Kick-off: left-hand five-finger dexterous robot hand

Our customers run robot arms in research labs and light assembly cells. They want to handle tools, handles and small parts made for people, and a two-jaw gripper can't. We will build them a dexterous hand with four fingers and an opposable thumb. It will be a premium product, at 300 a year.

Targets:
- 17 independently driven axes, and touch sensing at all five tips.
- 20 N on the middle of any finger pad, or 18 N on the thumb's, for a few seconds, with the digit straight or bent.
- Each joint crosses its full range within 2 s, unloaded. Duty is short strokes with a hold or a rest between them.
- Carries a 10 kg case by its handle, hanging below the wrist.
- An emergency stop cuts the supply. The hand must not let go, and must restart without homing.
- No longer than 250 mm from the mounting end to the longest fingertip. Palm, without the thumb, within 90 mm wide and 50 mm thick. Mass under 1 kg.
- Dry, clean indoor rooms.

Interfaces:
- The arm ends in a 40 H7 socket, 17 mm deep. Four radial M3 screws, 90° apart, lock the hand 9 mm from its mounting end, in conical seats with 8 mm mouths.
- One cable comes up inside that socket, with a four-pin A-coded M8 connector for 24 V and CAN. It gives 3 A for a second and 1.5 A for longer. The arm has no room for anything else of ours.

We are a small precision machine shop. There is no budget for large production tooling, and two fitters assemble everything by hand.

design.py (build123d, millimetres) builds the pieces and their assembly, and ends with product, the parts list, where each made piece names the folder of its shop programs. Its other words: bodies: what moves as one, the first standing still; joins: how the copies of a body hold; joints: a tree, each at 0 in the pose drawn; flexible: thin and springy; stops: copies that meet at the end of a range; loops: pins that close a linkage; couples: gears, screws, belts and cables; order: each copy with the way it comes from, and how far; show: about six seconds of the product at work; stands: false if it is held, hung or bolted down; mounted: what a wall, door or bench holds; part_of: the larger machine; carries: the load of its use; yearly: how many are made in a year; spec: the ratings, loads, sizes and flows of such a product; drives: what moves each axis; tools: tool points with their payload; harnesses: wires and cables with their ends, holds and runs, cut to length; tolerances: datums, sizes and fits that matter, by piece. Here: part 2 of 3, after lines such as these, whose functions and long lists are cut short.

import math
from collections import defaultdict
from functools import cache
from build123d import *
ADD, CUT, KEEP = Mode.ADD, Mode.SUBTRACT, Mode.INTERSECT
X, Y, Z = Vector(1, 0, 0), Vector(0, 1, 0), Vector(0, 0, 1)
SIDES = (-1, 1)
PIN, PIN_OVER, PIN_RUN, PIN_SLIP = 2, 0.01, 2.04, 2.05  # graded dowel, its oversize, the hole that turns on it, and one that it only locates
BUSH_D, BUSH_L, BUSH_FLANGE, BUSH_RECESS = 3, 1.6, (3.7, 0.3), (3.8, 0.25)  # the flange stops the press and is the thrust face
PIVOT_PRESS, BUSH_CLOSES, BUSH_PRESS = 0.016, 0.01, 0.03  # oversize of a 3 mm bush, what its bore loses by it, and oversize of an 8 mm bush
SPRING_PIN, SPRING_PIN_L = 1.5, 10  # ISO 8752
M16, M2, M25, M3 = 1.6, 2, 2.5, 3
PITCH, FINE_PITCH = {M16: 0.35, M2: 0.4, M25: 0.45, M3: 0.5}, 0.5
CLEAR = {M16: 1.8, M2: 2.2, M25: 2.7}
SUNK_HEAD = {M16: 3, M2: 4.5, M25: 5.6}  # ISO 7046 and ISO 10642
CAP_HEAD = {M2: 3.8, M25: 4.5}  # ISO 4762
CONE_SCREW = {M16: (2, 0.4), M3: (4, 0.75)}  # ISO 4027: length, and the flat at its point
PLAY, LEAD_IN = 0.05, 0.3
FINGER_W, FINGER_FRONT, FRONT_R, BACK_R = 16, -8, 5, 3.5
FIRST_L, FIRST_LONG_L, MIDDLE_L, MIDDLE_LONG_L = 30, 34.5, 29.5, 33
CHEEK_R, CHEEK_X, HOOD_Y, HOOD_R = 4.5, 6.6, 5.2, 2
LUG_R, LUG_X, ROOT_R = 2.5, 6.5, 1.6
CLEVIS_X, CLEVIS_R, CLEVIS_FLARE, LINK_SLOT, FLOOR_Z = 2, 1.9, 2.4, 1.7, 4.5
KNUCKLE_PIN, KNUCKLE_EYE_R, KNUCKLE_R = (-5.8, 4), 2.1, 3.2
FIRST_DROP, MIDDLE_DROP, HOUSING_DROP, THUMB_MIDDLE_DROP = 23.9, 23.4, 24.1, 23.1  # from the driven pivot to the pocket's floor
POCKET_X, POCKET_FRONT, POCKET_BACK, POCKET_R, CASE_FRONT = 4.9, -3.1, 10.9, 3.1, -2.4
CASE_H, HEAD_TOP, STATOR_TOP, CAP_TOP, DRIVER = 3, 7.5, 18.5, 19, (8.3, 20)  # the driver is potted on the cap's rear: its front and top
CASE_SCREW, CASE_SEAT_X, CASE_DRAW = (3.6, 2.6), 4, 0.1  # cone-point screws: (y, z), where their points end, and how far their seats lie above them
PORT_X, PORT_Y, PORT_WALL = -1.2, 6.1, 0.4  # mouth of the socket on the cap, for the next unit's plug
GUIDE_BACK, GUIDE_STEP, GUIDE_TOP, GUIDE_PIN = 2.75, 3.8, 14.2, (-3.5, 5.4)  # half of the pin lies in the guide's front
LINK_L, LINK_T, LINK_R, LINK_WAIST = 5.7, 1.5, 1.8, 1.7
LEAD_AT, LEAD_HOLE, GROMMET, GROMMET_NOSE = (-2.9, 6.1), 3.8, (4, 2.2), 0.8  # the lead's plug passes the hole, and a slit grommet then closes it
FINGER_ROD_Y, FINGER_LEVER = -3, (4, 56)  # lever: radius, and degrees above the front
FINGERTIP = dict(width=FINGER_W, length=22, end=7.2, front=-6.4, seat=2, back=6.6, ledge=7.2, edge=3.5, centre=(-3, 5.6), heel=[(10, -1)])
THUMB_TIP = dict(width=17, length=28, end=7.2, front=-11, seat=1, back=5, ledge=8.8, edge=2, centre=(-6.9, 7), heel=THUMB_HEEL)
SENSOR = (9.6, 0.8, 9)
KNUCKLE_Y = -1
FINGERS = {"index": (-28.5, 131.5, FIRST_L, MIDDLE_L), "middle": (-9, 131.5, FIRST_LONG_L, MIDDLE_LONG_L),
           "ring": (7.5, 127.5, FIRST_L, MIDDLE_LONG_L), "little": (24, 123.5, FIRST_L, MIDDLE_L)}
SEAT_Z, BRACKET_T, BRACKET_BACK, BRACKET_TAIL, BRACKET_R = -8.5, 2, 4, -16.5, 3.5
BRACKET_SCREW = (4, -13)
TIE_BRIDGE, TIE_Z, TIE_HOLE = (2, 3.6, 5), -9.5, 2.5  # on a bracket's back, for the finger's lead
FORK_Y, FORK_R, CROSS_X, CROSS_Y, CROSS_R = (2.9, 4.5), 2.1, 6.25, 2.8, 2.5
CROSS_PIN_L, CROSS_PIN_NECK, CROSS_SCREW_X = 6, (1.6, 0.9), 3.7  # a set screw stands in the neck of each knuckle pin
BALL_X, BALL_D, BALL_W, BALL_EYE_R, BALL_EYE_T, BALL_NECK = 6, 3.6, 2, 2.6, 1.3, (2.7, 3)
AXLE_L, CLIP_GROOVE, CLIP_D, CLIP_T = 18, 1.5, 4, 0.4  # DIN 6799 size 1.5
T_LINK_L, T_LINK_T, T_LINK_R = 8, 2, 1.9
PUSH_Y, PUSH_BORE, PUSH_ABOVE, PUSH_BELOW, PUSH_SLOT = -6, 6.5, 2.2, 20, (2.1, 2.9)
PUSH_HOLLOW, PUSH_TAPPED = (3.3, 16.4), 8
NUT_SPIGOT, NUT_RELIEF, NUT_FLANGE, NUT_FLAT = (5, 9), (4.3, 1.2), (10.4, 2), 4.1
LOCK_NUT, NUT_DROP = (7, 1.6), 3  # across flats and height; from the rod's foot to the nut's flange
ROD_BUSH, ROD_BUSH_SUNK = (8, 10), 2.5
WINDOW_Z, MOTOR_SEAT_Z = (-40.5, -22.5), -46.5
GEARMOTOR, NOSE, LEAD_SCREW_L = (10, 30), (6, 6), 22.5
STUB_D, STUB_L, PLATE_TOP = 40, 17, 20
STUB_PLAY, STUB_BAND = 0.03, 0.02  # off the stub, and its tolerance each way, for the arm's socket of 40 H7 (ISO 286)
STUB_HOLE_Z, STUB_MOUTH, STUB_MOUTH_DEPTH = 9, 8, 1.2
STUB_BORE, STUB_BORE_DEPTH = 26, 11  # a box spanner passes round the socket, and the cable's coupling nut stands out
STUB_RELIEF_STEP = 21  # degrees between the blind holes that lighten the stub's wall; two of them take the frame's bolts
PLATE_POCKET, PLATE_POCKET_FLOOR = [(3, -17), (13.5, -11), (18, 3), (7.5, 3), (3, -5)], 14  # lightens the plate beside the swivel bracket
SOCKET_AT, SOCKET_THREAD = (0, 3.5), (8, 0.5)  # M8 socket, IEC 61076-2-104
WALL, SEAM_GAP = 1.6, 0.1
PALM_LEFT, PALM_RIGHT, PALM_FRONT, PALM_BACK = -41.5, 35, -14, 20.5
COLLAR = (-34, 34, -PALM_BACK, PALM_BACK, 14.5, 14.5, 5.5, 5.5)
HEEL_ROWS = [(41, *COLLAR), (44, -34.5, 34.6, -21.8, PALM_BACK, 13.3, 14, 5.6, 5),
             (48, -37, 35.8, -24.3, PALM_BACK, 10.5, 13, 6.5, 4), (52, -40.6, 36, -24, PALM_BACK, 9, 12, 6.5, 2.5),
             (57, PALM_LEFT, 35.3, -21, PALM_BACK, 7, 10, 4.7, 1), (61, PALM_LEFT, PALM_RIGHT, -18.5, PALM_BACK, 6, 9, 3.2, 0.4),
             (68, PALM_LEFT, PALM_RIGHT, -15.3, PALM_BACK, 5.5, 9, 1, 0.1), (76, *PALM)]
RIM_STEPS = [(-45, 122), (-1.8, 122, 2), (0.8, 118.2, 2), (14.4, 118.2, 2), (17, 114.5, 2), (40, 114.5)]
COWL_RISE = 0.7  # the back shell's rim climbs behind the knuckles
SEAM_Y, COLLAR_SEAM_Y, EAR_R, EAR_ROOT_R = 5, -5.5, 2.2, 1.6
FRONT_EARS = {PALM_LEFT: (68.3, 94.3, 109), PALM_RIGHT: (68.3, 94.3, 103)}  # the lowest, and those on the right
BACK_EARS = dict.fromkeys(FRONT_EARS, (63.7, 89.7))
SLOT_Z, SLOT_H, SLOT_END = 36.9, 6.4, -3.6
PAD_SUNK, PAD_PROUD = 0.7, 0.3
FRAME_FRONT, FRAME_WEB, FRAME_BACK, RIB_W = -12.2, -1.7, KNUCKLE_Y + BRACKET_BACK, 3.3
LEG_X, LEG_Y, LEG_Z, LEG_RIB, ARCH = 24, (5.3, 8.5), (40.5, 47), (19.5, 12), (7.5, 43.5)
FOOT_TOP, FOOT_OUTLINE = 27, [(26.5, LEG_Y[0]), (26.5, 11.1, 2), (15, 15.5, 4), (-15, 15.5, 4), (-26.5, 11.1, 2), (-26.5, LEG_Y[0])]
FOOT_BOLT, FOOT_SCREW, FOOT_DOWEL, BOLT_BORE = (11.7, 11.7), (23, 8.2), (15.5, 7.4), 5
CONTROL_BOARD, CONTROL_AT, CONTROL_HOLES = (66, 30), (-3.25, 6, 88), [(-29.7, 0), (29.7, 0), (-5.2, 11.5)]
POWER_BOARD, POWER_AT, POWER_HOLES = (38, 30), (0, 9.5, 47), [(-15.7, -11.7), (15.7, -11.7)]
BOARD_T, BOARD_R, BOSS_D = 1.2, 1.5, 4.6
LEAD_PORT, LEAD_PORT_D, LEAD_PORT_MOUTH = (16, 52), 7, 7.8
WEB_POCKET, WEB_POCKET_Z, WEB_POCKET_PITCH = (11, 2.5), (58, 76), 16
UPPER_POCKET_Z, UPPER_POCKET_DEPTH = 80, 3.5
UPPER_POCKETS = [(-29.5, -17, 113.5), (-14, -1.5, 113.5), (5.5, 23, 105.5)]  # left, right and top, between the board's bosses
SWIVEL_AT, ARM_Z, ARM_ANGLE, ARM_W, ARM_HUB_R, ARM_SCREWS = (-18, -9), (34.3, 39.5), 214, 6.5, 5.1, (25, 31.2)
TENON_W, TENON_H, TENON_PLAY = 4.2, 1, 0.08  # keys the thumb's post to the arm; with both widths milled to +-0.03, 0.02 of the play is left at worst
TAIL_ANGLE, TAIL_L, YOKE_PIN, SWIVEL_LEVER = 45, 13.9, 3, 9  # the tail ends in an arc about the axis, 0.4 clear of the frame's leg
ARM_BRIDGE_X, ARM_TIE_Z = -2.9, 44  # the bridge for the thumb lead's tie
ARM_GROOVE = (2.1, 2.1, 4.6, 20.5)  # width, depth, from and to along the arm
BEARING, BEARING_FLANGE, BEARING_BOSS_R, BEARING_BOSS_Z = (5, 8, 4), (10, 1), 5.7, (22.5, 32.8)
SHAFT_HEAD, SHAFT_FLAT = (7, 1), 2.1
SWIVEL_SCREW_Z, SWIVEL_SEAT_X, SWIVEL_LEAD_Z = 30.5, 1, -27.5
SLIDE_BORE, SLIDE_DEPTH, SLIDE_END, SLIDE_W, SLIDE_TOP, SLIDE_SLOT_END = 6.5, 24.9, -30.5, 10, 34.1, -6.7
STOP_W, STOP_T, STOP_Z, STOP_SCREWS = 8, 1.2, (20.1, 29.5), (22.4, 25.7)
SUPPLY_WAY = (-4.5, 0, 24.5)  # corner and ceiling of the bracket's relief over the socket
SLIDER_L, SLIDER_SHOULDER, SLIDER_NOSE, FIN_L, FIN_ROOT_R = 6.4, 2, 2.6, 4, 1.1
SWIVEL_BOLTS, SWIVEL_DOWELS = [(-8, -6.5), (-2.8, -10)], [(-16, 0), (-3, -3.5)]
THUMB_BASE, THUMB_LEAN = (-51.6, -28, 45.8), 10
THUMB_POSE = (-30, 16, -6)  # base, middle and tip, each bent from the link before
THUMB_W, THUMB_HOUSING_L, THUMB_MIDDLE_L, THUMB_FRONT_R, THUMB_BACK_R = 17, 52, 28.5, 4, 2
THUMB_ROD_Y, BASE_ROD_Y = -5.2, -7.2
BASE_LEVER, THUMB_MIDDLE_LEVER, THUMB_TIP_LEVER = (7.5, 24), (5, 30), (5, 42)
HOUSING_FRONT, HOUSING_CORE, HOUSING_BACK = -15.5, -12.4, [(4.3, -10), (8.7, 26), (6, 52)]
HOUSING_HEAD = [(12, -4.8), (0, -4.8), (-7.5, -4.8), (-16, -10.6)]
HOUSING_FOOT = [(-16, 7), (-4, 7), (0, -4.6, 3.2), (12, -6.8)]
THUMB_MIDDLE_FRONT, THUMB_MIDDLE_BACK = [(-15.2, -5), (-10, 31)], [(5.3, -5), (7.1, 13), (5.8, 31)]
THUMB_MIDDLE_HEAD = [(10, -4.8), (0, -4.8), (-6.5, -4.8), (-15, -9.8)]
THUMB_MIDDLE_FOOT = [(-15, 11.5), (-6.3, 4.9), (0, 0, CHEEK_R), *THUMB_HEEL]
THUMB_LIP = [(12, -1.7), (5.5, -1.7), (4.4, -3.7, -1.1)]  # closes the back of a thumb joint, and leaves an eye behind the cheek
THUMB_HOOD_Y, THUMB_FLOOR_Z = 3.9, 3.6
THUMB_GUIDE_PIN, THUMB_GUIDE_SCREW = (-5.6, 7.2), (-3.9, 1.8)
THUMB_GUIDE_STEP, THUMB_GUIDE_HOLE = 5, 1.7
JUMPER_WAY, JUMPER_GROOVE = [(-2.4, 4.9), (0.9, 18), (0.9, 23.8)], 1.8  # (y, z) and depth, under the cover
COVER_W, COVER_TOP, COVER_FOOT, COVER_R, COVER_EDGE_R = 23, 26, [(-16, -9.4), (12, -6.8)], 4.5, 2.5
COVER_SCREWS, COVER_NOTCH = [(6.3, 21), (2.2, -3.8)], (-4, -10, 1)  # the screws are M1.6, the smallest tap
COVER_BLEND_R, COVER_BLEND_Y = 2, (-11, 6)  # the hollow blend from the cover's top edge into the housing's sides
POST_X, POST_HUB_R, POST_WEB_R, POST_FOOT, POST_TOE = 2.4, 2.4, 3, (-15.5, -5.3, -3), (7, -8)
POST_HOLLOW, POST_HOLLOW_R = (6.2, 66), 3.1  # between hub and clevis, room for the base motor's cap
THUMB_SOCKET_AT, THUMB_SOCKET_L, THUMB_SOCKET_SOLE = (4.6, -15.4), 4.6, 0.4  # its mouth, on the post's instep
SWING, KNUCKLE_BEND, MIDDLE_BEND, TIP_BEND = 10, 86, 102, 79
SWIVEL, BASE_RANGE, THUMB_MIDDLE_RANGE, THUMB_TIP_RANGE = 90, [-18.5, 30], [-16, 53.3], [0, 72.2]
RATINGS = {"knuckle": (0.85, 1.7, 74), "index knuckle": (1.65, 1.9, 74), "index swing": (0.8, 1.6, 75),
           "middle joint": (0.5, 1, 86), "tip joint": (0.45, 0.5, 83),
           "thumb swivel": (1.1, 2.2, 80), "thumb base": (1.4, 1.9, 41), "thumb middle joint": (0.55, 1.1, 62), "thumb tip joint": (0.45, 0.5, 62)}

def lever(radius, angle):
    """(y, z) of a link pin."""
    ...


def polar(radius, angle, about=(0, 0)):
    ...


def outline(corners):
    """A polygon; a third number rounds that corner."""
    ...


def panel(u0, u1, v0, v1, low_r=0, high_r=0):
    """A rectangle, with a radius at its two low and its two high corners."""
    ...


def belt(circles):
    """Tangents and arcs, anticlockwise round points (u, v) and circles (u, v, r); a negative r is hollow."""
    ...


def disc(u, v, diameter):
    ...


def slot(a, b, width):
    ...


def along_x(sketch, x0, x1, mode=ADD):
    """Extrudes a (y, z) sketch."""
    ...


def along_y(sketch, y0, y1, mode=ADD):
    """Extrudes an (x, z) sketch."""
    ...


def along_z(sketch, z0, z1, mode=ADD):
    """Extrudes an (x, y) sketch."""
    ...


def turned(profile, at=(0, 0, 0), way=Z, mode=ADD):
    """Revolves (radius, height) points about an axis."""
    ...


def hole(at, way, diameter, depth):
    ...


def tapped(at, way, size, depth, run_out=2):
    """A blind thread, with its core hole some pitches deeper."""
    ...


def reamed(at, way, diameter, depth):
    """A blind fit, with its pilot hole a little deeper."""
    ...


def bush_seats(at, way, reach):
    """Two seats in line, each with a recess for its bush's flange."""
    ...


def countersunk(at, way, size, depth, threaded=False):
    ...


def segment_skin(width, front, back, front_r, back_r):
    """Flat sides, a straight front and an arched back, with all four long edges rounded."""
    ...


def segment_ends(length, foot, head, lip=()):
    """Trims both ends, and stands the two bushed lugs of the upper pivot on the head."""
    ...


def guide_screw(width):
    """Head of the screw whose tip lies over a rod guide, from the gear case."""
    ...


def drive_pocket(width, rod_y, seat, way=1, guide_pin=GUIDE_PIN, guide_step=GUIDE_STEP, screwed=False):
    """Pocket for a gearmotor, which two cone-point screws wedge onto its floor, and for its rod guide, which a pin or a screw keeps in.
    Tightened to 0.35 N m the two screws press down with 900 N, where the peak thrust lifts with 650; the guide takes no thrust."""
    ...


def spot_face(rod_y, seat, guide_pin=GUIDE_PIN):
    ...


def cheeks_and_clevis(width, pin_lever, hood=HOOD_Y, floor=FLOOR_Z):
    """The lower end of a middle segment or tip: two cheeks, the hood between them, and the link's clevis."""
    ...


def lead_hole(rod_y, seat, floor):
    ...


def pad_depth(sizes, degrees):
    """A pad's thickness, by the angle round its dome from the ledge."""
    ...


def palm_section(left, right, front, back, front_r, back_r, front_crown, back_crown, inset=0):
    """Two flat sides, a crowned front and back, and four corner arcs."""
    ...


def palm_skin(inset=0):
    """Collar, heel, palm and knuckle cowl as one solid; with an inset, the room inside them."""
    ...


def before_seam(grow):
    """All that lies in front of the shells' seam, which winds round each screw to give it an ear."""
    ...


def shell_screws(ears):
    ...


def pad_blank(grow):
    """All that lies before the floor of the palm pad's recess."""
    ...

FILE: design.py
def make_front_shell():
    with BuildPart() as shell:
        add(palm_skin())
        add(palm_skin(WALL), mode=CUT)
        add(before_seam(-SEAM_GAP / 2), mode=KEEP)
        along_y(outline([*RIM_STEPS, (40, 140), (-45, 140)]), -30, 30, CUT)
        along_y(slot((-45, SLOT_Z), (SLOT_END - SLOT_H / 2, SLOT_Z), SLOT_H), -30, 30, CUT)
        add(pad_blank(0.1), mode=CUT)
        for at, way in shell_screws(FRONT_EARS):
            countersunk(at, way, M16, WALL + 0.2)
    return shell.part


def make_back_shell():
    fall = (RIM_STEPS[0][1] - RIM_STEPS[-1][1]) / (PALM_RIGHT - PALM_LEFT)
    inside = COLLAR[1] - WALL
    with BuildPart() as shell:
        add(palm_skin())
        add(palm_skin(WALL), mode=CUT)
        add(before_seam(SEAM_GAP / 2), mode=CUT)
        along_z(panel(-inside, inside, -10, 0), PLATE_TOP, HEEL_ROWS[0][0] - 1, CUT)
        split(bisect_by=Plane((PALM_LEFT, SEAM_Y, RIM_STEPS[0][1]), z_dir=(fall, -COWL_RISE, 1)), keep=Keep.BOTTOM)
        for at, way in shell_screws(BACK_EARS):
            countersunk(at, way, M16, WALL + 0.2)
    return shell.part


def make_palm_pad():
    with BuildPart() as pad:
        add(pad_blank(0))
        add(Pos(0, -PAD_PROUD, 0) * palm_skin(), mode=KEEP)
    return pad.part


def both_sides(point):
    return [(side * point[0], point[1]) for side in SIDES]


def make_wrist_plate():
    r, fit_r, mouth_r = STUB_D / 2, (STUB_D - STUB_PLAY) / 2, STUB_MOUTH / 2
    with BuildPart() as plate:
        along_z(palm_section(*COLLAR), STUB_L, PLATE_TOP)
        chamfer(plate.edges().group_by(Axis.Z)[-1], LEAD_IN)
        turned([(0, 0), (fit_r - 0.5, 0), (fit_r, 0.5), (fit_r, STUB_L), (0, STUB_L)])
        hole((0, 0, 0), Z, STUB_BORE, STUB_BORE_DEPTH)
        along_z(outline([(*corner, POCKET_R) for corner in PLATE_POCKET]), PLATE_POCKET_FLOOR, PLATE_TOP, CUT)
        for way in (X, Y, -X, -Y):
            turned([(0, 0), (mouth_r, 0), (mouth_r, STUB_MOUTH_DEPTH), (M3 / 2, STUB_MOUTH_DEPTH + (mouth_r - M3 / 2) / math.tan(math.radians(59))),
                    (M3 / 2, 8), (0, 8)], way * r + Z * STUB_HOLE_Z, -way, CUT)
        hole((*SOCKET_AT, STUB_BORE_DEPTH), Z, SOCKET_THREAD[0], PLATE_TOP)
        for angle in (45 + 90 * quarter + STUB_RELIEF_STEP * k for quarter in range(4) for k in (-1, 0, 1)):
            hole((*polar(math.hypot(*FOOT_BOLT), angle), 0), Z, BOLT_BORE, STUB_BORE_DEPTH)
        for at in both_sides(FOOT_BOLT) + SWIVEL_BOLTS:
            hole((*at, STUB_BORE_DEPTH), Z, CLEAR[M25], PLATE_TOP)
        for at in both_sides(FOOT_SCREW):
            countersunk((*at, STUB_L), Z, M25, PLATE_TOP - STUB_L)
        for at in both_sides(FOOT_DOWEL) + SWIVEL_DOWELS:
            reamed((*at, PLATE_TOP), -Z, PIN, 3.5)
    return plate.part


def push_rods():
    """x of each palm drive, and the height of its knuckle."""
    return [(x + shift, z) for name, (x, z, *_) in FINGERS.items() for shift in ((-BALL_X, BALL_X) if name == "index" else (0,))]


def frame_steps(level, left, right, radius=0):
    """A line across the palm at one level under each knuckle, from left to right."""
    (_, high, *_), (middle, _, *_), (ring, mid, *_), (little, low, *_) = FINGERS.values()
    a, b = (middle + ring) / 2 - 0.3, (ring + little) / 2 - 0.3
    return [(left, high + level), (a, high + level, radius), (a, mid + level, radius), (b, mid + level, radius), (b, low + level, radius), (right, low + level)]


def board_holes(at, holes):
    """Seen from the back of the hand, a board's x runs toward the thumb."""
    return [(at[0] - u, at[2] + v) for u, v in holes]


def make_palm_frame():
    left, right, rod_y = PALM_LEFT + WALL + PLAY, PALM_RIGHT - WALL - PLAY, KNUCKLE_Y + PUSH_Y
    with BuildPart() as frame:
        # deck, web, leg and foot, seen from the side
        along_x(outline([(FRAME_FRONT, 130), (FRAME_FRONT, LEG_Z[0]), (LEG_Y[0], LEG_Z[0]), (LEG_Y[0], PLATE_TOP), (LEG_Y[1], PLATE_TOP),
                         (LEG_Y[1], LEG_Z[1]), (FRAME_BACK, LEG_Z[1]), (FRAME_BACK, 130)]), left, right)
        for x, side in ((left, PALM_LEFT), (right - RIB_W, PALM_RIGHT)):
            along_y(panel(x, x + RIB_W, BACK_EARS[side][0] - 3, FRONT_EARS[side][-1] + 3), FRAME_BACK, SEAM_Y + 2.2)
        along_y(outline([*frame_steps(SEAT_Z, left, right), (right, 56), (right - 3.5, 45, 3), (LEG_X, 43, 3.1), (LEG_X, PLATE_TOP),
                         (-LEG_X, PLATE_TOP), (-LEG_X, 44, 3.1), (left + 2, 55, 3), (left, 60.5)]), -20, 20, KEEP)
        along_z(panel(left, right, FRAME_FRONT, 20, 4), PLATE_TOP, 130, KEEP)
        along_z(outline(FOOT_OUTLINE), PLATE_TOP, FOOT_TOP)
        for side in SIDES:
            along_z(panel(side * LEG_RIB[0], side * LEG_X, LEG_Y[0], LEG_RIB[1]), PLATE_TOP, LEG_Z[1])
        along_y(panel(-ARCH[0], ARCH[0], 0, ARCH[1], 0, 4), -20, 20, CUT)
        # motor bay and nut window
        along_y(outline([*frame_steps(MOTOR_SEAT_Z, -50, 50, ROOT_R), (50, 30), (-50, 30)]), -20, FRAME_WEB, CUT)
        along_y(outline(frame_steps(WINDOW_Z[0], -50, 50, ROOT_R) + frame_steps(WINDOW_Z[1], -50, 50, ROOT_R)[::-1]), -20, rod_y + NUT_FLAT + 0.1, CUT)
        for x, z in push_rods():
            hole((x, rod_y, z + SEAT_Z), -Z, ROD_BUSH[0], SEAT_Z - WINDOW_Z[1] - 1)
            hole((x, rod_y, z + SEAT_Z), -Z, PUSH_BORE + 0.5, SEAT_Z - WINDOW_Z[1])
            hole((x, rod_y, z + MOTOR_SEAT_Z), Z, *NOSE)
        wide, deep = WEB_POCKET
        for k in range(4):
            x = CONTROL_AT[0] + (k - 1.5) * WEB_POCKET_PITCH
            along_y(panel(x - wide / 2, x + wide / 2, *WEB_POCKET_Z, POCKET_R, POCKET_R), FRAME_BACK - deep, FRAME_BACK, CUT)
        for start, end, top in UPPER_POCKETS:
            along_y(panel(start, end, UPPER_POCKET_Z, top, POCKET_R, POCKET_R), FRAME_BACK - UPPER_POCKET_DEPTH, FRAME_BACK, CUT)
        for x, z in both_sides(LEAD_PORT):
            r, mouth_r, web = LEAD_PORT_D / 2, LEAD_PORT_MOUTH / 2, FRAME_BACK - FRAME_WEB
            turned([(0, 0), (mouth_r, 0), (r, mouth_r - r), (r, web - mouth_r + r), (mouth_r, web), (0, web)], (x, FRAME_WEB, z), Y, CUT)
        for x, z, *_ in FINGERS.values():
            for side in SIDES:
                tapped((x + side * BRACKET_SCREW[0], FRAME_BACK, z + BRACKET_SCREW[1]), -Y, M2, 4.6)
        for at, holes in ((CONTROL_AT, CONTROL_HOLES), (POWER_AT, POWER_HOLES)):
            for x, z in board_holes(at, holes):
                to_rib = math.copysign(3.8, x) * (abs(x) > ARCH[0])
                along_y(slot((x, z), (x + to_rib, z), BOSS_D) if to_rib else disc(x, z, BOSS_D), at[1] - 3, at[1])
                tapped((x, at[1], z), -Y, M2, 5.2)
        for at in both_sides(FOOT_BOLT):
            hole((*at, PLATE_TOP), Z, M25, FOOT_TOP - PLATE_TOP)
        for at in both_sides(FOOT_SCREW):
            tapped((*at, PLATE_TOP), Z, M25, 5.7)
        for at in both_sides(FOOT_DOWEL):
            reamed((*at, PLATE_TOP), Z, PIN_SLIP, 3)
        for (x, y, z), way in shell_screws(FRONT_EARS) + shell_screws(BACK_EARS):
            tapped((x, y, z), way, M16, WALL + PLAY + RIB_W + 2 * PITCH[M16])
    return frame.part


def board(size, holes):
    with BuildPart() as bare:
        with BuildSketch():
            RectangleRounded(*size, BOARD_R)
            with Locations(*holes):
                Circle(CLEAR[M2] / 2, mode=CUT)
        extrude(amount=BOARD_T)
    return bare.part


def make_control_board():
    return board(CONTROL_BOARD, CONTROL_HOLES)


def make_power_board():
    return board(POWER_BOARD, POWER_HOLES)


# ======================================================================== thumb
SCREW_Y = SWIVEL_AT[1] + SWIVEL_LEVER
ARM = Pos(*SWIVEL_AT, 0) * Rot(0, 0, ARM_ANGLE)
POST = Pos(THUMB_BASE) * Rot(THUMB_LEAN, 0, 0) * Rot(0, 0, 90)
SWIVEL_TRAVEL = round(SWIVEL_AT[0] + SWIVEL_LEVER - SLIDER_L / 2 - SLIDE_END, 1)


def make_swivel_bracket():
    """The nut slides in a bore that is slit along its top, so that the pin's offset load doesn't bend the lead screw."""
    (low, high), sides = BEARING_BOSS_Z, (SCREW_Y - SLIDE_W / 2, SCREW_Y + SLIDE_W / 2)
    with BuildPart() as bracket:
        along_z(belt([(*SWIVEL_AT, BEARING_BOSS_R), (SWIVEL_SEAT_X, SWIVEL_AT[1] - BEARING_BOSS_R), (SWIVEL_SEAT_X, SCREW_Y),
                      (SWIVEL_AT[0] - BEARING_BOSS_R, SCREW_Y)]), PLATE_TOP, high)
        along_z(panel(SLIDE_END, SWIVEL_SEAT_X, *sides), PLATE_TOP, SLIDE_TOP)
        along_z(panel(SWIVEL_SEAT_X - NOSE[1], SWIVEL_SEAT_X, *sides), SLIDE_TOP, SWIVEL_SCREW_Z + SLIDE_W / 2)
        reamed((SLIDE_END, SCREW_Y, SWIVEL_SCREW_Z), X, SLIDE_BORE, SLIDE_DEPTH)
        along_z(slot((SLIDE_END - 2, SCREW_Y), (SLIDE_SLOT_END, SCREW_Y), YOKE_PIN + PLAY), SWIVEL_SCREW_Z, SLIDE_TOP, CUT)
        hole((*SWIVEL_AT, PLATE_TOP), Z, 2 * BEARING_BOSS_R + 1, low - PLATE_TOP)
        hole((*SWIVEL_AT, low), Z, BEARING[1], high - low)
        hole((*SWIVEL_AT, high), Z, BEARING_FLANGE[0] + 0.4, SLIDE_TOP - high)
        hole((SWIVEL_SEAT_X, SCREW_Y, SWIVEL_SCREW_Z), -X, NOSE[0], 2 * NOSE[1])
        for at in SWIVEL_BOLTS:
            tapped((*at, PLATE_TOP), Z, M25, 6)
        for at in SWIVEL_DOWELS:
            reamed((*at, PLATE_TOP), Z, PIN_SLIP, 3)
        for z in STOP_SCREWS:
            tapped((SLIDE_END, SCREW_Y, z), X, M16, 3.5)
        along_z(panel(SUPPLY_WAY[0], 10, SUPPLY_WAY[1], 10, POCKET_R), PLATE_TOP, SUPPLY_WAY[2], CUT)
    return bracket.part


def make_swivel_stop():
    """Covers the lower part of the slide's bore: the nut meets it before the thumb meets the shell."""
    with BuildPart() as stop:
        along_x(panel(SCREW_Y - STOP_W / 2, SCREW_Y + STOP_W / 2, *STOP_Z, 1, 1), SLIDE_END - STOP_T, SLIDE_END)
        for z in STOP_SCREWS:
            countersunk((SLIDE_END - STOP_T, SCREW_Y, z), X, M16, STOP_T)
    return stop.part


def make_swivel_nut():
    """A round slider with a fin in the bracket's slit; origin on the screw's axis, under the pin that works in the arm's fork."""
    half, fin, top = SLIDER_L / 2, (YOKE_PIN - PLAY) / 2, SLIDE_TOP - SWIVEL_SCREW_Z
    with BuildPart() as nut:
        along_x(disc(0, 0, SLIDE_BORE - PLAY), -half, half)
        along_x(panel(-fin - 0.5, fin + 0.5, 0, top), -half, half)
        for side in SIDES:
            along_x(panel(side * fin, side * SLIDE_BORE, SLIDER_SHOULDER, SLIDE_BORE, FIN_ROOT_R), -half, half, CUT)
            along_z(panel(side * FIN_L / 2, side * SLIDER_L, -SLIDE_BORE, SLIDE_BORE), SLIDER_NOSE, top, CUT)
        along_z(disc(0, 0, 2 * fin), top, ARM_Z[1] - SWIVEL_SCREW_Z - 1)
        hole((-half, 0, 0), X, M3, SLIDER_L)
    return nut.part


def make_swivel_bush():
    """Origin on the flange's outer face."""
    bore, r, long, (flange, thick) = (BEARING[0] + PLAY) / 2, (BEARING[1] + BUSH_PRESS) / 2, BEARING[2], BEARING_FLANGE
    with BuildPart() as bush:
        turned([(bore, 0), (flange / 2, 0), (flange / 2, thick), (r, thick), (r, long - LEAD_IN), (r - LEAD_IN, long), (bore, long)])
    return bush.part


def make_swivel_shaft():
    r, foot = BEARING[0] / 2, BEARING_BOSS_Z[0] - BEARING_FLANGE[1]
    head, top = SHAFT_HEAD[0] / 2, ARM_Z[1] - foot - 0.3
    with BuildPart() as shaft:
        turned([(0, -SHAFT_HEAD[1]), (head, -SHAFT_HEAD[1]), (head, 0), (r, 0), (r, top - LEAD_IN), (r - LEAD_IN, top), (0, top)])
        along_x(panel(SHAFT_FLAT, head, top - 4, top), -head, head, CUT)
    return shaft.part


def tenon(width):
    return slot(*((x, 0) for x in ARM_SCREWS), width)


def make_thumb_arm():
    """x runs from the swivel axis to the thumb; the forked tail takes the nut's pin."""
    low, high = ARM_Z
    (wide, deep, start, end), (thick, reach, long) = ARM_GROOVE, TIE_BRIDGE
    tail = Rot(0, 0, TAIL_ANGLE - ARM_ANGLE)
    with BuildPart() as arm:
        along_z(tail * panel(0, TAIL_L + 1, -ARM_W / 2, ARM_W / 2), low, high)
        along_z(disc(0, 0, 2 * TAIL_L), low, high, KEEP)
        along_z(slot((0, 0), (ARM_SCREWS[1], 0), ARM_W), low, high)
        along_z(disc(0, 0, 2 * ARM_HUB_R), low, high)
        along_z(tail * slot((SWIVEL_LEVER - 0.3, 0), (TAIL_L + 2, 0), YOKE_PIN), low, high, CUT)
        along_z(disc(0, 0, SHAFT_HEAD[0]), BEARING_BOSS_Z[1] + BEARING_FLANGE[1] + PLAY, low)
        along_z(slot((start, 0), (end, 0), wide), high - deep, high, CUT)
        along_z(panel(ARM_BRIDGE_X - reach, ARM_BRIDGE_X, -thick / 2, thick / 2, 0.5, 0.5), high, ARM_TIE_Z + long / 2)
        hole((ARM_BRIDGE_X - reach / 2, -thick, ARM_TIE_Z), Y, TIE_HOLE, 2 * thick)
        hole((0, 0, high), -Z, BEARING[0], 10)
        hole((0, 0, SLOT_Z), Y, M25, ARM_HUB_R)
        along_z(tenon(TENON_W), high - TENON_H - 0.1, high, CUT)
        for x in ARM_SCREWS:
            countersunk((x, 0, low), Z, M25, high - low)
    return arm.part


def make_thumb_post():
    """Origin on the base pivot; its sole is slanted by the thumb's lean, and its tenon sits in the arm."""
    (y, z), (toe, heel, instep), half = lever(*BASE_LEVER), POST_FOOT, POCKET_X - 0.1
    sole = Plane(POST.inverse() * ARM * Pos(0, 0, ARM_Z[1]))
    with BuildPart() as post:
        along_x(belt([(heel, instep - 2.5), (0, 0, POST_WEB_R), (*lever(*POST_HOLLOW), -POST_HOLLOW_R), (y, z, CLEVIS_R),
                      (y - 5.2, instep + 2.1, -2.1), (y - 6, instep)]), -POST_X, POST_X)
        along_x(panel(toe, heel, -10, instep), -POST_X, half)
        along_x(disc(0, 0, 2 * POST_HUB_R), -half, half)
        along_x(panel(toe, POST_TOE[1], -10, instep), half, POST_TOE[0])
        split(bisect_by=sole, keep=Keep.TOP)
        extrude(sole * tenon(TENON_W - TENON_PLAY), TENON_H, dir=-sole.z_dir)
        along_z(slot((0, y - 5), (0, y + 2.5), LINK_SLOT), z - LINK_R - 0.2, 10, CUT)
        bush_seats((0, 0, 0), X, half)
        hole((-POST_X, y, z), X, PIN, 2 * POST_X)
        for x in ARM_SCREWS:
            tapped(sole.from_local_coords((x, 0, -TENON_H)), sole.z_dir, M25, 5.8)
    return post.part


def make_thumb_housing():
    seat = THUMB_HOUSING_L - HOUSING_DROP
    with BuildPart() as housing:
        add(segment_skin(THUMB_W, [(HOUSING_FRONT, z) for _, z in HOUSING_BACK[::2]], HOUSING_BACK, THUMB_FRONT_R, THUMB_BACK_R))
        segment_ends(THUMB_HOUSING_L, HOUSING_FOOT, HOUSING_HEAD, THUMB_LIP)
        along_x(panel(-20, HOUSING_CORE, -20, COVER_TOP + 0.1), -THUMB_W, THUMB_W, CUT)
        along_z(panel(-POCKET_X, POCKET_X, -20, BASE_ROD_Y + POCKET_BACK, 0, ROOT_R), -20, HOUSING_FOOT[0][1], CUT)
        drive_pocket(THUMB_W, BASE_ROD_Y, HOUSING_DROP, -1)
        drive_pocket(THUMB_W, THUMB_ROD_Y, seat, guide_pin=THUMB_GUIDE_PIN, guide_step=0)
        lead_hole(THUMB_ROD_Y, seat, HOUSING_DROP)
        along_x(disc(*JUMPER_WAY[0], LEAD_HOLE), -THUMB_W / 2, -POCKET_X, CUT)
        along_x(slot(*JUMPER_WAY[:2], LEAD_HOLE), -THUMB_W / 2, JUMPER_GROOVE - THUMB_W / 2, CUT)
        along_x(slot(*JUMPER_WAY[1:], LEAD_HOLE), -THUMB_W / 2, LEAD_AT[0], CUT)
        countersunk((-THUMB_W / 2, THUMB_ROD_Y + THUMB_GUIDE_SCREW[0], seat + THUMB_GUIDE_SCREW[1]), X, M16, THUMB_W / 2 - 2, threaded=True)
        hole((-THUMB_W / 2, 0, 0), X, PIN, THUMB_W)
        for y, z in COVER_SCREWS:
            for side in SIDES:
                tapped((side * THUMB_W / 2, y, z), X * -side, M16, 4.7)
    return housing.part


def cover_blend(side):
    """A hollow arc that leaves the cover's rounded top edge on its tangent, and ends upright."""
    x, z, reach = COVER_W / 2 - COVER_EDGE_R, COVER_TOP - COVER_EDGE_R, COVER_EDGE_R + COVER_BLEND_R
    top = z + round(math.sqrt(reach ** 2 - COVER_BLEND_R ** 2), 1)
    corners = [(side * x, z), (side * (x + COVER_BLEND_R), top), (side * THUMB_W / 2, top), (side * THUMB_W / 2, z)]
    return outline(corners) - disc(*corners[1], 2 * COVER_BLEND_R)

def make_thumb_cover():
    half, (notch_x, notch_y, notch_z) = COVER_W / 2, COVER_NOTCH
    with BuildPart() as cover:
        add(segment_skin(COVER_W, [(HOUSING_FRONT, z) for _, z in HOUSING_BACK[::2]], HOUSING_BACK, COVER_R, COVER_EDGE_R + 0.1))
        along_x(outline([*COVER_FOOT, (12, COVER_TOP), (-16, COVER_TOP)]), -COVER_W, COVER_W, KEEP)
        fillet(cover.faces().sort_by(Axis.Z)[-1].edges(), COVER_EDGE_R)
        fillet(cover.faces().sort_by(Axis.Z)[0].edges(), THUMB_BACK_R)
        for side in SIDES:
            along_y(cover_blend(side), *COVER_BLEND_Y)
        along_z(panel(-THUMB_W / 2 - PLAY, THUMB_W / 2 + PLAY, HOUSING_CORE - PLAY, 20), -20, 40, CUT)
        along_y(outline([(notch_x, -20), (20, -20), (20, notch_z), (notch_x, notch_z, 2.5)]), -20, notch_y, CUT)
        for y, z in COVER_SCREWS:
            for side in SIDES:
                countersunk((side * half, y, z), X * -side, M16, half - THUMB_W / 2)
    return cover.part


def make_thumb_middle():
    seat = THUMB_MIDDLE_L - THUMB_MIDDLE_DROP
    with BuildPart() as segment:
        add(segment_skin(THUMB_W, THUMB_MIDDLE_FRONT, THUMB_MIDDLE_BACK, THUMB_FRONT_R, THUMB_BACK_R))
        segment_ends(THUMB_MIDDLE_L, THUMB_MIDDLE_FOOT, THUMB_MIDDLE_HEAD, THUMB_LIP)
        cheeks_and_clevis(THUMB_W, THUMB_MIDDLE_LEVER, THUMB_HOOD_Y, THUMB_FLOOR_Z)
        drive_pocket(THUMB_W, THUMB_ROD_Y, seat, guide_pin=THUMB_GUIDE_PIN, guide_step=THUMB_GUIDE_STEP)
        spot_face(THUMB_ROD_Y, seat, THUMB_GUIDE_PIN)
        lead_hole(THUMB_ROD_Y, seat, THUMB_FLOOR_Z)
    return segment.part


# ======================================================================== standard parts
def hex_socket(across_flats, top, depth):
    along_z(outline([polar(across_flats / math.sqrt(3), 60 * k) for k in range(6)]), top - depth, top, CUT)


def make_sunk_screw(size, length):
    r, head = size / 2, SUNK_HEAD[size] / 2
    with BuildPart() as screw:
        turned([(0, -length), (r - 0.2, -length), (r, 0.2 - length), (r, r - head), (head, 0), (0, 0)])
        hex_socket(0.6 * size, 0, 0.45 * size)
    return screw.part


def make_cap_screw(size, length):
    r, head = size / 2, CAP_HEAD[size] / 2
    with BuildPart() as screw:
        turned([(0, -length), (r - 0.2, -length), (r, 0.2 - length), (r, 0), (head, 0), (head, size - 0.2), (head - 0.2, size), (0, size)])
        hex_socket(size - 0.5, size, 0.55 * size)
    return screw.part


def make_set_screw(size, length):
    with BuildPart() as screw:
        turned([(0, -length), (size / 2 - 0.3, -length), (size / 2, 0.3 - length), (size / 2, 0), (0, 0)])
        hex_socket(size / 2, 0, 1.2)
    return screw.part


def make_cone_screw(size):
    """Origin on its point."""
    r, (length, flat) = size / 2, CONE_SCREW[size]
    with BuildPart() as screw:
        turned([(0, 0), (flat / 2, 0), (r, r - flat / 2), (r, length - 0.15), (r - 0.15, length), (0, length)])
        hex_socket(size / 2, length, 0.4 * size)
    return screw.part


def make_pin(length):
    r = (PIN + PIN_OVER) / 2
    with BuildPart() as pin:
        turned([(0, 0), (r - 0.2, 0), (r, 0.2), (r, length - 0.2), (r - 0.2, length), (0, length)])
    return pin.part


def make_lock_nut():
    across, high = LOCK_NUT
    with BuildPart() as nut:
        along_z(outline([polar(across / math.sqrt(3), 60 * k) for k in range(6)]), 0, high)
        hole((0, 0, 0), Z, NUT_SPIGOT[0], high)
    return nut.part


def make_clip():
    with BuildPart() as clip:
        along_z(disc(0, 0, CLIP_D), 0, CLIP_T)
        hole((0, 0, 0), Z, CLIP_GROOVE, CLIP_T)
        along_z(panel(0, CLIP_D, -0.64, 0.64), 0, CLIP_T, CUT)
    return clip.part


def make_spring_pin():
    r, bore = SPRING_PIN / 2, SPRING_PIN / 2 - 0.3
    with BuildPart() as pin:
        turned([(bore, 0), (r, 0), (r, SPRING_PIN_L), (bore, SPRING_PIN_L)])
    return pin.part


def make_touch_sensor():
    wide, thick, long = SENSOR
    with BuildPart() as sensor:
        along_y(panel(-wide / 2, wide / 2, 0, long, 0, 3), -thick, 0)
    return sensor.part


def make_socket():
    """M8 four-pin panel plug, IEC 61076-2-104; origin on the face that seats."""
    r = SOCKET_THREAD[0] / 2
    with BuildPart() as socket:
        turned([(0, -3.5), (r - 1, -3.5), (r - 1, -11), (r, -11), (r, 5), (0, 5)])
        along_z(outline([polar(5.7, 60 * k) for k in range(6)]), -3, 0)
        for at in ((-1.7, -0.5), (-1.1, 1.45), (1.1, 1.45), (1.7, -0.5)):
            along_z(disc(*at, 1), -9.5, -3.5)
    return socket.part


# ======================================================================== where everything goes
# Rods and lead screws run in molybdenum disulphide grease; each nut is paired with its screw to 0.01 of end play.
# Joints are pinned dry, and oiled once their pins have set.
PLACES, BODIES = defaultdict(list), defaultdict(list, palm=[])
JOINS, JOINTS, LOOPS, COUPLES, DRIVES, TOOLS = [], [], [], [], [], []
CHAINS, PALM_LEADS, PLUGS, GROMMETS = {}, {}, {}, {}
PORT = Pos(PORT_X, PORT_Y, CAP_TOP)
THUMB_PORT = POST * Pos(*THUMB_SOCKET_AT, POST_FOOT[2] + THUMB_SOCKET_SOLE) * Rot(0, 0, -90)


def put(piece, place, body, into=None, how="press"):
    """Places a copy on a body, joins it to another copy if one is named, and gives its name."""
    PLACES[piece].append(place)
    copy = f"{piece}-{len(PLACES[piece])}"
    BODIES[body].append(copy)
    if into:
        JOINS.append([copy, into, how])
    return copy


def point(frame, *at):
    return [round(v, 3) for v in (frame * Pos(*at)).position]


def way(frame, direction):
    return [round(v, 5) for v in (frame * Pos(direction)).position - frame.position]


def aimed(at, direction):
    return Plane(at, z_dir=direction).location


def step(copies, frame, direction, travel):
    return {"put": [copies] if isinstance(copies, str) else copies, "from": way(frame, direction), "travel": travel}


def group(name, steps, frame, direction, travel):
    return [{"group": name, "steps": steps}, step("@" + name, frame, direction, travel)]


def joint(name, kind, on, frame, axis, span=None, moves=None):
    JOINTS.append({"name": name, "type": kind, "on": on, "moves": moves or name, "at": point(frame, 0, 0, 0), "axis": way(frame, axis),
                   **({"range": span} if span else {})})


def drive(name, by, also=None):
    rated, peak, speed = RATINGS.get(name) or RATINGS[name.split(" ", 1)[1]]
    DRIVES.append({"joint": name, "by": by, "rated": rated, "peak": peak, "speed": speed, "brake": False, **({"with": also} if also else {})})


def bushes(frame, body, into, reach=LUG_X, axis=X, inside=False):
    """Pressed up to their flanges: into the recesses from outside, or against two cheeks from inside."""
    out, seat = (-1, reach) if inside else (1, reach - BUSH_RECESS[1])
    end = seat - out * (BUSH_L - BUSH_FLANGE[1])
    return [step(put("Pivot bush", frame * aimed(axis * side * end, axis * side * out), body, into), frame, axis * side * out, 3) for side in SIDES]


def set_pin(length, place, body, into):
    """A dowel is a light press, set to depth by a stepped punch against an anvil blade.
    Retaining compound goes on its last millimetre only, which stays in the hole that it is pressed into."""
    pin = put(f"Pin 2x{length}", place, body, into)
    JOINS.append([pin, into, "glue"])
    return pin


def cross_pin(length, frame, body, into, axis=X):
    return set_pin(length, frame * aimed(axis * (-length / 2), axis), body, into)


def knuckle_pins(frame, cross):
    """The index knuckle's two pins go dry through their bushes into the cross, where a set screw locks each by its neck."""
    pins = [step(put("Necked pin", frame * aimed(X * side * FINGER_W / 2, X * -side), "index cross", cross), frame, X * side, 8) for side in SIDES]
    screws = [put("Cone screw M1.6", frame * aimed((side * CROSS_SCREW_X, 0, -CROSS_PIN_NECK[0] / 2), -Z), "index cross") for side in SIDES]
    return [*pins, {"put": screws, "path": [[0, 0, -2.5], [0, -12, 0]]}]


def slider_crank(name, on, pivot, pin, rod_y, length, span, spare=0):
    """A rod that pulls a pin (y, z) of the next body through a span of degrees by a link; gives the rod's and the link's place."""
    def pose(bend):
        _, y, z = (Rot(bend, 0, 0) * Pos(0, *pin)).position
        lean = math.asin((rod_y - y) / length)
        return z - length * math.cos(lean), math.degrees(lean)

    (height, lean), (top, _), (bottom, _) = map(pose, (0, *span))
    rod = pivot * Pos(0, rod_y, height)
    joint(name + " rod", "slide", on, rod, Z, [round(bottom - height - spare - 0.1, 1), round(top - height + spare + 0.1, 1)])
    return rod, rod * Rot(lean, 0, 0)


def lead_screw(name, on, frame, nut, screw):
    joint(name + " screw", "hinge", on, frame, Z)
    COUPLES.append({"follows": name + " screw", "drive": name + " rod", "ratio": -360 / PITCH[M3], "between": [screw, nut]})


def segment_drive(name, on, moves, housing, case, pivot, pin, rod_y, span, guide="Rod guide", guide_pin=GUIDE_PIN, screwed=False, unit="Segment"):
    """Gearmotor, rod, link and guide in one segment: the motor is run to draw the rod in, with the guide on it. Gives the motor and the steps."""
    motor, screw = put(f"{unit} motor", case, on), put(f"{unit} screw", case, name + " screw")
    rod_at, link_at = slider_crank(name, on, pivot, pin, rod_y, LINK_L, span)
    rod, link = put("Segment rod", rod_at, name + " rod"), put("Segment link", link_at, name + " link")
    joint(name + " link", "hinge", name + " rod", rod_at, X)
    LOOPS.append({"between": [name + " link", moves], "at": point(pivot, 0, *pin), "axis": way(pivot, X)})
    lead_screw(name, on, case, rod, screw)
    drive(name, [motor, screw])
    steps = [step([motor, screw], case, Z, 35)]
    steps += [step(put("Cone screw M3", case * aimed((side * CASE_SEAT_X, *CASE_SCREW), X * side), on), case, X * side, 8) for side in SIDES]
    keeper = (put("Screw M1.6x4", case * aimed(guide_screw(FINGER_W), X), on) if screwed
              else put("Spring pin", case * aimed((-SPRING_PIN_L / 2, *guide_pin), X), on, housing))
    rod_steps = [{"put": [rod]}, step(put(guide, case, on), case, Z, 20), step(link, rod_at, Z, 6), step(cross_pin(4, rod_at, name + " rod", rod), rod_at, X, 6)]
    return (motor, case), [*steps, *group(name + " rod and link", rod_steps, case, Z, 30), step(keeper, case, X, 15)]


def hinged_on(name, piece, on, body, frame, span):
    joint(name, "hinge", on, frame, X, span, body)
    return put(piece, frame, body)


def plugged(into, port, body):
    """A plug is pressed down into its socket by a fingertip."""
    PLUGS[into] = put("Lead plug", port, body, into, "snap")
    return step(PLUGS[into], port, Z, 12)


def grommet(name, frame, y, floor, body, into):
    """Slipped over a lead and bonded into the hole by which that leaves its segment."""
    GROMMETS[name] = put("Grommet", place := frame * Pos(LEAD_AT[0], y, floor - GROMMET_NOSE), body, into, "glue"), place
    return {"put": [GROMMETS[name][0]], "from": way(place, -Z), "travel": 12}


def pinned(name, steps, motor, on, frame, copy, width, pin_lever):
    """A finished segment is held folded forward at the lugs of the one before, so that the motor's cap lies open, and its lead is
    plugged and clipped there. It is then set upright, and pivot and link are pinned. Bending the joint opens the cap again."""
    link_pin = cross_pin(4, frame * Pos(0, *lever(*pin_lever)), name, copy)
    return [{"group": name, "steps": steps}, plugged(motor[0], motor[1] * PORT, on), step("@" + name, frame, Z, 15),
            step(cross_pin(width, frame, name, copy), frame, X, width + 2), step(link_pin, frame, X, 12)]


def dressed_tip(name, copy, pad, frame, body, sizes, load):
    at = frame * Pos(0, sizes["seat"], sizes["ledge"] + 0.5)
    sensor = put("Touch sensor", at, body, copy, "glue")
    TOOLS.append({"on": copy, "at": point(frame, 0, sizes["seat"] - pad_depth(sizes, 30), (sizes["ledge"] + sizes["length"]) / 2), "payload_kg": load})
    return (sensor, at), [{"put": [copy]}, step(sensor, frame, -Y, 15), grommet(f"{name} tip joint", frame, sizes["seat"] - SENSOR[1] / 2, FLOOR_Z, body, copy),
                          step(put(pad, frame, body, copy, "glue"), frame, -Y, 15)]


def palm_drive(name, knuckle, for_swing=0):
    """Gearmotor, nut, rod and bush under one knuckle pin; gives the steps, the drive, the rod's pin, and the rod's and the link's place."""
    rod_at, link_at = slider_crank(name, "palm", knuckle, KNUCKLE_PIN, PUSH_Y, T_LINK_L, (0, KNUCKLE_BEND), for_swing)
    seat = knuckle * Pos(0, PUSH_Y, MOTOR_SEAT_Z)
    motor, screw = put("Palm motor", seat, "palm"), put("Palm screw", seat, name + " screw")
    bush = put("Rod bush", knuckle * Pos(0, PUSH_Y, SEAT_Z - ROD_BUSH_SUNK - ROD_BUSH[1]), "palm", "Palm frame-1")
    rod = put("Push rod", rod_at, name + " rod")
    nut = put("Rod nut", rod_at * Pos(0, 0, -PUSH_BELOW - NUT_DROP), name + " rod")
    lock = put("Lock nut", rod_at * Pos(0, 0, -PUSH_BELOW - LOCK_NUT[1]), name + " rod")
    lead_screw(name, "palm", seat, nut, screw)
    PALM_LEADS[name] = motor, seat, (0, 0, -GEARMOTOR[1]), -Z, X
    steps = [step(bush, seat, Z, 15), step(rod, seat, Z, 20), {"group": name + " nuts", "steps": [{"put": [nut]}, step(lock, seat, Z, 10)]},
             {"put": [f"@{name} nuts"], "path": [[0, 0, -PUSH_TAPPED], [0, -15, 0]]}, step([motor, screw], seat, -Z, 30)]
    return steps, [motor, screw], cross_pin(6, rod_at, name + " rod", rod), rod_at, link_at


def finger(name, x, z, first, middle):
    """One finger with its drives; gives the steps in the frame, and those that build and mount the finger."""
    knuckle = Pos(x, KNUCKLE_Y, z)
    second, third = knuckle * Pos(0, 0, first), knuckle * Pos(0, 0, first + middle)
    a, b, c, index = f"{name} first segment", f"{name} middle segment", f"{name} fingertip", name == "index"
    if index:
        joint("index swing", "hinge", "palm", knuckle, Y, [-SWING, SWING], "index cross")
        JOINTS[-1]["after"] = {"middle knuckle": KNUCKLE_BEND}  # beside a straight middle finger it swings in by 3 degrees only
    piece = "Index first segment" if index else "First segment" if first == FIRST_L else "Long first segment"
    low = hinged_on(f"{name} knuckle", piece, "index cross" if index else "palm", a, knuckle, [0, KNUCKLE_BEND])
    mid = hinged_on(f"{name} middle joint", "Middle segment" if middle == MIDDLE_L else "Long middle segment", a, b, second, [0, MIDDLE_BEND])
    top = hinged_on(f"{name} tip joint", "Fingertip", b, c, third, [0, TIP_BEND])
    sensor, steps = dressed_tip(name, top, "Tip pad", third, c, FINGERTIP, 2)
    CHAINS[name] = [sensor]
    for axis, on, moves, housing, carried, pivot, bend in (("tip joint", b, c, mid, top, third, TIP_BEND), ("middle joint", a, b, low, mid, second, MIDDLE_BEND)):
        case = pivot * Pos(0, FINGER_ROD_Y, -(MIDDLE_DROP if housing == mid else FIRST_DROP))
        motor, inside = segment_drive(f"{name} {axis}", on, moves, housing, case, pivot, lever(*FINGER_LEVER), FINGER_ROD_Y, (0, bend), screwed=housing == mid)
        if housing == mid:
            inside.append(grommet(f"{name} middle joint", second, FINGER_ROD_Y + LEAD_AT[1], FLOOR_Z, b, mid))
        steps = [{"put": [housing]}, *bushes(pivot, on, housing), *inside, *pinned(moves, steps, motor, on, pivot, carried, FINGER_W, FINGER_LEVER)]
        CHAINS[name].insert(0, motor)
    eye, in_frame, rod_pins = knuckle * Pos(0, *KNUCKLE_PIN), [], []
    if index:
        cross, fork = put("Index cross", knuckle, "index cross"), put("Index fork", knuckle, "palm")
        gimbal = [{"put": [cross]}, *bushes(knuckle, "index cross", cross, CROSS_Y, Y),
                  step(fork, knuckle, -Z, 8), step(cross_pin(9, knuckle, "palm", fork, Y), knuckle, Y, 12)]
        axle = put("Ball axle", eye * aimed((0, 0, 0), X), a, low)
        steps += [*bushes(knuckle, a, low, CHEEK_X, inside=True), *group("index gimbal", gimbal, knuckle, -Z, 10),
                  *knuckle_pins(knuckle, cross), step(axle, eye, X, 20)]
        for side, which, axis, other in ((-1, "index outer", "index swing", "index knuckle"), (1, "index inner", "index knuckle", "index swing")):
            inside, by, rod_pin, rod_at, link_at = palm_drive(which, knuckle * Pos(side * BALL_X, 0, 0), polar(BALL_X, SWING)[1])
            joint(which + " link", "ball", which + " rod", link_at, Z)
            LOOPS.append({"type": "ball", "between": [which + " link", a], "at": point(eye, side * BALL_X, 0, 0), "axis": [1, 0, 0]})
            drive(axis, by, other)
            steps.append(step([put("Ball link", link_at, which + " link"), put("Necked ball", eye * Pos(side * BALL_X, 0, 0), a),
                               put("Link ball", rod_at, which + " rod", rod_pin)], eye, X * side, 6))
            groove = Plane(X * side * (BALL_X + BALL_NECK[1] / 2), x_dir=Y, z_dir=X * side).location
            steps.append(step(put("Clip", eye * groove, a, axle, "snap"), eye, -Y, 6))
            in_frame += inside
            rod_pins.append({"put": [rod_pin], "path": [[side * 6.5, 0, 0], [0, -10, 0]]})
    else:
        which = f"{name} knuckle"
        in_frame, by, rod_pin, rod_at, link_at = palm_drive(which, knuckle)
        joint(which + " link", "hinge", which + " rod", rod_at, X)
        LOOPS.append({"between": [which + " link", a], "at": point(eye, 0, 0, 0), "axis": [1, 0, 0]})
        drive(which, by)
        bracket = put("Knuckle bracket", knuckle, "palm")
        steps += [*bushes(knuckle, a, low), step(put("Knuckle link", link_at, which + " link"), eye, -Y, 8), step(cross_pin(10, eye, a, low), eye, X, 15),
                  step(bracket, knuckle, -Z, 10), step(cross_pin(FINGER_W, knuckle, "palm", bracket), knuckle, X, FINGER_W + 2)]
        rod_pins.append({"put": [rod_pin], "path": [[6.5, 0, 0], [0, -10, 0]]})
    screws = [put("Screw M2x6", knuckle * aimed((side * BRACKET_SCREW[0], BRACKET_BACK + BRACKET_T, BRACKET_SCREW[1]), Y), "palm") for side in SIDES]
    return in_frame, [*group(f"{name} finger", steps, knuckle, Z, 25), step(screws, knuckle, Y, 10), *rod_pins]


def swivel():
    """The bracket with the thumb arm, its bushes and its drive; gives the steps."""
    axis, (low, high), flange = Pos(*SWIVEL_AT, 0), BEARING_BOSS_Z, BEARING_FLANGE[1]
    seat = Plane((SWIVEL_SEAT_X, SCREW_Y, SWIVEL_SCREW_Z), x_dir=Z, z_dir=-X).location
    nut_at = Pos(SWIVEL_AT[0] + SWIVEL_LEVER, SCREW_Y, SWIVEL_SCREW_Z)
    bracket, arm = put("Swivel bracket", Pos(), "palm"), put("Thumb arm", ARM, "thumb arm")
    shaft = put("Swivel shaft", ARM * Pos(0, 0, low - flange), "thumb arm")
    nut, motor, screw = put("Swivel nut", nut_at, "thumb swivel rod"), put("Swivel motor", seat, "palm"), put("Swivel screw", seat, "thumb swivel screw")
    joint("thumb swivel", "hinge", "palm", axis * Pos(0, 0, high), Z, [0, SWIVEL], "thumb arm")
    joint("thumb swivel rod", "slide", "palm", nut_at, -X, [0, SWIVEL_TRAVEL])
    LOOPS.append({"type": "slot", "between": ["thumb arm", "thumb swivel rod"], "at": point(nut_at, 0, 0, SLOT_Z - SWIVEL_SCREW_Z),
                  "axis": [0, 0, 1], "along": [*polar(1, TAIL_ANGLE), 0]})
    lead_screw("thumb swivel", "palm", seat, nut, screw)
    drive("thumb swivel", [motor, screw])
    PALM_LEADS["thumb swivel"] = motor, seat, (GEARMOTOR[0] / 2, 0, SWIVEL_LEAD_Z), X, -Y
    steps = [{"put": [bracket]}]
    for z, inward in ((low - flange, Z), (high + flange, -Z)):
        at = axis * aimed((0, 0, z), inward)
        steps.append(step(put("Swivel bush", at, "palm", bracket), at, -Z, 8))
    stop_screws = [put("Screw M1.6x4", aimed((SLIDE_END - STOP_T, SCREW_Y, z), -X), "palm") for z in STOP_SCREWS]
    return steps + [step(nut, axis, -X, 26), step(put("Swivel stop", Pos(), "palm"), axis, -X, 5), step(stop_screws, axis, -X, 6),
                    step([motor, screw], axis, X, 30), step(shaft, axis, -Z, 22), step(arm, axis, Z, 8),
                    step(put("Set screw", ARM * aimed((0, SHAFT_FLAT + 3, SLOT_Z), Y), "thumb arm"), ARM, Y, 6)]


def thumb():
    """The thumb from its post to its pad; gives the steps."""
    first = POST * Rot(THUMB_POSE[0], 0, 0)
    head = first * Pos(0, 0, THUMB_HOUSING_L)
    second = head * Rot(THUMB_POSE[1], 0, 0)
    neck = second * Pos(0, 0, THUMB_MIDDLE_L)
    third = neck * Rot(THUMB_POSE[2], 0, 0)
    a, b, c = "thumb housing", "thumb middle segment", "thumb tip"
    post = put("Thumb post", POST, "thumb arm")
    low = hinged_on("thumb base", "Thumb housing", "thumb arm", a, first, BASE_RANGE)
    mid = hinged_on("thumb middle joint", "Thumb middle", a, b, second, THUMB_MIDDLE_RANGE)
    top = hinged_on("thumb tip joint", "Thumb tip", b, c, third, THUMB_TIP_RANGE)
    sensor, steps = dressed_tip("thumb", top, "Thumb pad", third, c, THUMB_TIP, 1.8)
    CHAINS["thumb"] = [sensor]
    for axis, on, moves, housing, carried, pivot, bent, angle, span, arm, drop, guide in (
            ("tip joint", b, c, mid, top, neck, third, THUMB_POSE[2], THUMB_TIP_RANGE, THUMB_TIP_LEVER, THUMB_MIDDLE_DROP, "Thumb tip guide"),
            ("middle joint", a, b, low, mid, head, second, THUMB_POSE[1], THUMB_MIDDLE_RANGE, THUMB_MIDDLE_LEVER, HOUSING_DROP, "Thumb guide")):
        case = pivot * Pos(0, THUMB_ROD_Y, -drop)
        motor, inside = segment_drive(f"thumb {axis}", on, moves, housing, case, pivot, lever(arm[0], arm[1] - angle), THUMB_ROD_Y, span, guide, THUMB_GUIDE_PIN)
        if housing == mid:
            inside.append(grommet("thumb middle joint", second, THUMB_ROD_Y + LEAD_AT[1], THUMB_FLOOR_Z, b, mid))
        steps = [{"put": [housing]}, *bushes(pivot, on, housing), *inside, *pinned(moves, steps, motor, on, bent, carried, THUMB_W, arm)]
        CHAINS["thumb"].insert(0, motor)
    steps.append(step(put("Screw M1.6x6", case * aimed((-THUMB_W / 2, *THUMB_GUIDE_SCREW), -X), a), case, -X, 8))
    # the base drive hangs head down in the housing and pulls on the post
    hung = first * Rot(0, 180, 0)
    y, z = lever(BASE_LEVER[0], BASE_LEVER[1] + THUMB_POSE[0])
    motor, inside = segment_drive("thumb base", a, "thumb arm", low, hung * Pos(0, BASE_ROD_Y, -HOUSING_DROP), hung, (y, -z), BASE_ROD_Y, BASE_RANGE, unit="Thumb base")
    CHAINS["thumb"].insert(0, motor)
    steps += [*inside, plugged(motor[0], motor[1] * PORT, a),
              *group("thumb post", [{"put": [post]}, *bushes(POST, "thumb arm", post, POCKET_X - 0.1)], first, -Z, 20),
              step(cross_pin(THUMB_W, first, a, low), first, -X, 20), step(cross_pin(4, POST * Pos(0, *lever(*BASE_LEVER)), "thumb arm", post), first, -X, 12),
              {"put": [put("Thumb socket", THUMB_PORT, "thumb arm", post, "glue")], "path": [way(POST, Z * 2), way(POST, Y * -12)]},
              step(put("Thumb cover", first, a), first, -Y, 30)]
    return steps + [step([put("Screw M1.6x6", first * aimed((side * COVER_W / 2, *at), X * side), a) for at in COVER_SCREWS], first, X * side, 8) for side in SIDES]


def board_steps(piece, at, holes):
    frame = Plane(at, x_dir=-X, z_dir=Y).location
    return [step(put(piece, frame, "palm"), frame, Z, 15), step([put("Board screw", frame * Pos(u, v, BOARD_T), "palm") for u, v in holes], frame, Z, 8)]


def shell_steps(piece, direction, ears):
    screws = [(put("Screw M1.6x4", aimed(at, -inward), "palm"), inward) for at, inward in shell_screws(ears)]
    return [step(put(piece, HOME, "palm"), HOME, direction, 45), *[step([s for s, inward in screws if inward == side], HOME, -side, 6) for side in (X, -X)]]


HOME = Pos()
ORDER = [{"put": [put("Palm frame", HOME, "palm")]}]
FINGER_STEPS = [finger(name, *sizes) for name, sizes in FINGERS.items()]
ORDER += [s for stage in zip(*FINGER_STEPS) for steps in stage for s in steps]
ORDER += group("wrist", [
    {"put": [put("Wrist plate", HOME, "palm")]},
    step([put("Pin 2x6", Pos(*at, PLATE_TOP - 3.5), "palm", "Wrist plate-1") for at in both_sides(FOOT_DOWEL) + SWIVEL_DOWELS], HOME, Z, 6),
    step(put("Socket", Pos(*SOCKET_AT, STUB_BORE_DEPTH), "palm"), HOME, -Z, 20),
    *group("thumb swivel", swivel(), HOME, Z, 10),
    step([put("Bolt M2.5x14", aimed((*at, STUB_BORE_DEPTH), -Z), "palm") for at in SWIVEL_BOLTS], HOME, -Z, 27)], HOME, -Z, 30)
ORDER += [step([put("Bolt M2.5x14", aimed((*at, STUB_BORE_DEPTH), -Z), "palm") for at in both_sides(FOOT_BOLT)], HOME, -Z, 27),
          step([put("Screw M2.5x8", aimed((*at, STUB_L), -Z), "palm") for at in both_sides(FOOT_SCREW)], HOME, -Z, 27),
          *board_steps("Power board", POWER_AT, POWER_HOLES), *board_steps("Control board", CONTROL_AT, CONTROL_HOLES),
          *shell_steps("Front shell", -Y, FRONT_EARS), step(put("Palm pad", HOME, "palm", "Front shell-1", "glue"), HOME, -Y, 15),
          {"group": "thumb", "steps": thumb()}, {"put": ["@thumb"], "path": [[0, 0, TENON_H + 0.5], way(POST, (Y + Z) * 30)]},
          *[step(put("Screw M2.5x8", ARM * aimed((x, 0, ARM_Z[0]), -Z), "thumb arm"), HOME, -Z, 10) for x in ARM_SCREWS],
          {"put": plugged("Thumb socket-1", THUMB_PORT, "thumb arm")["put"], "path": [way(POST, Z * 2), way(POST, Y * -8), way(POST, X * -30)]},
          *shell_steps("Back shell", Y, BACK_EARS)]
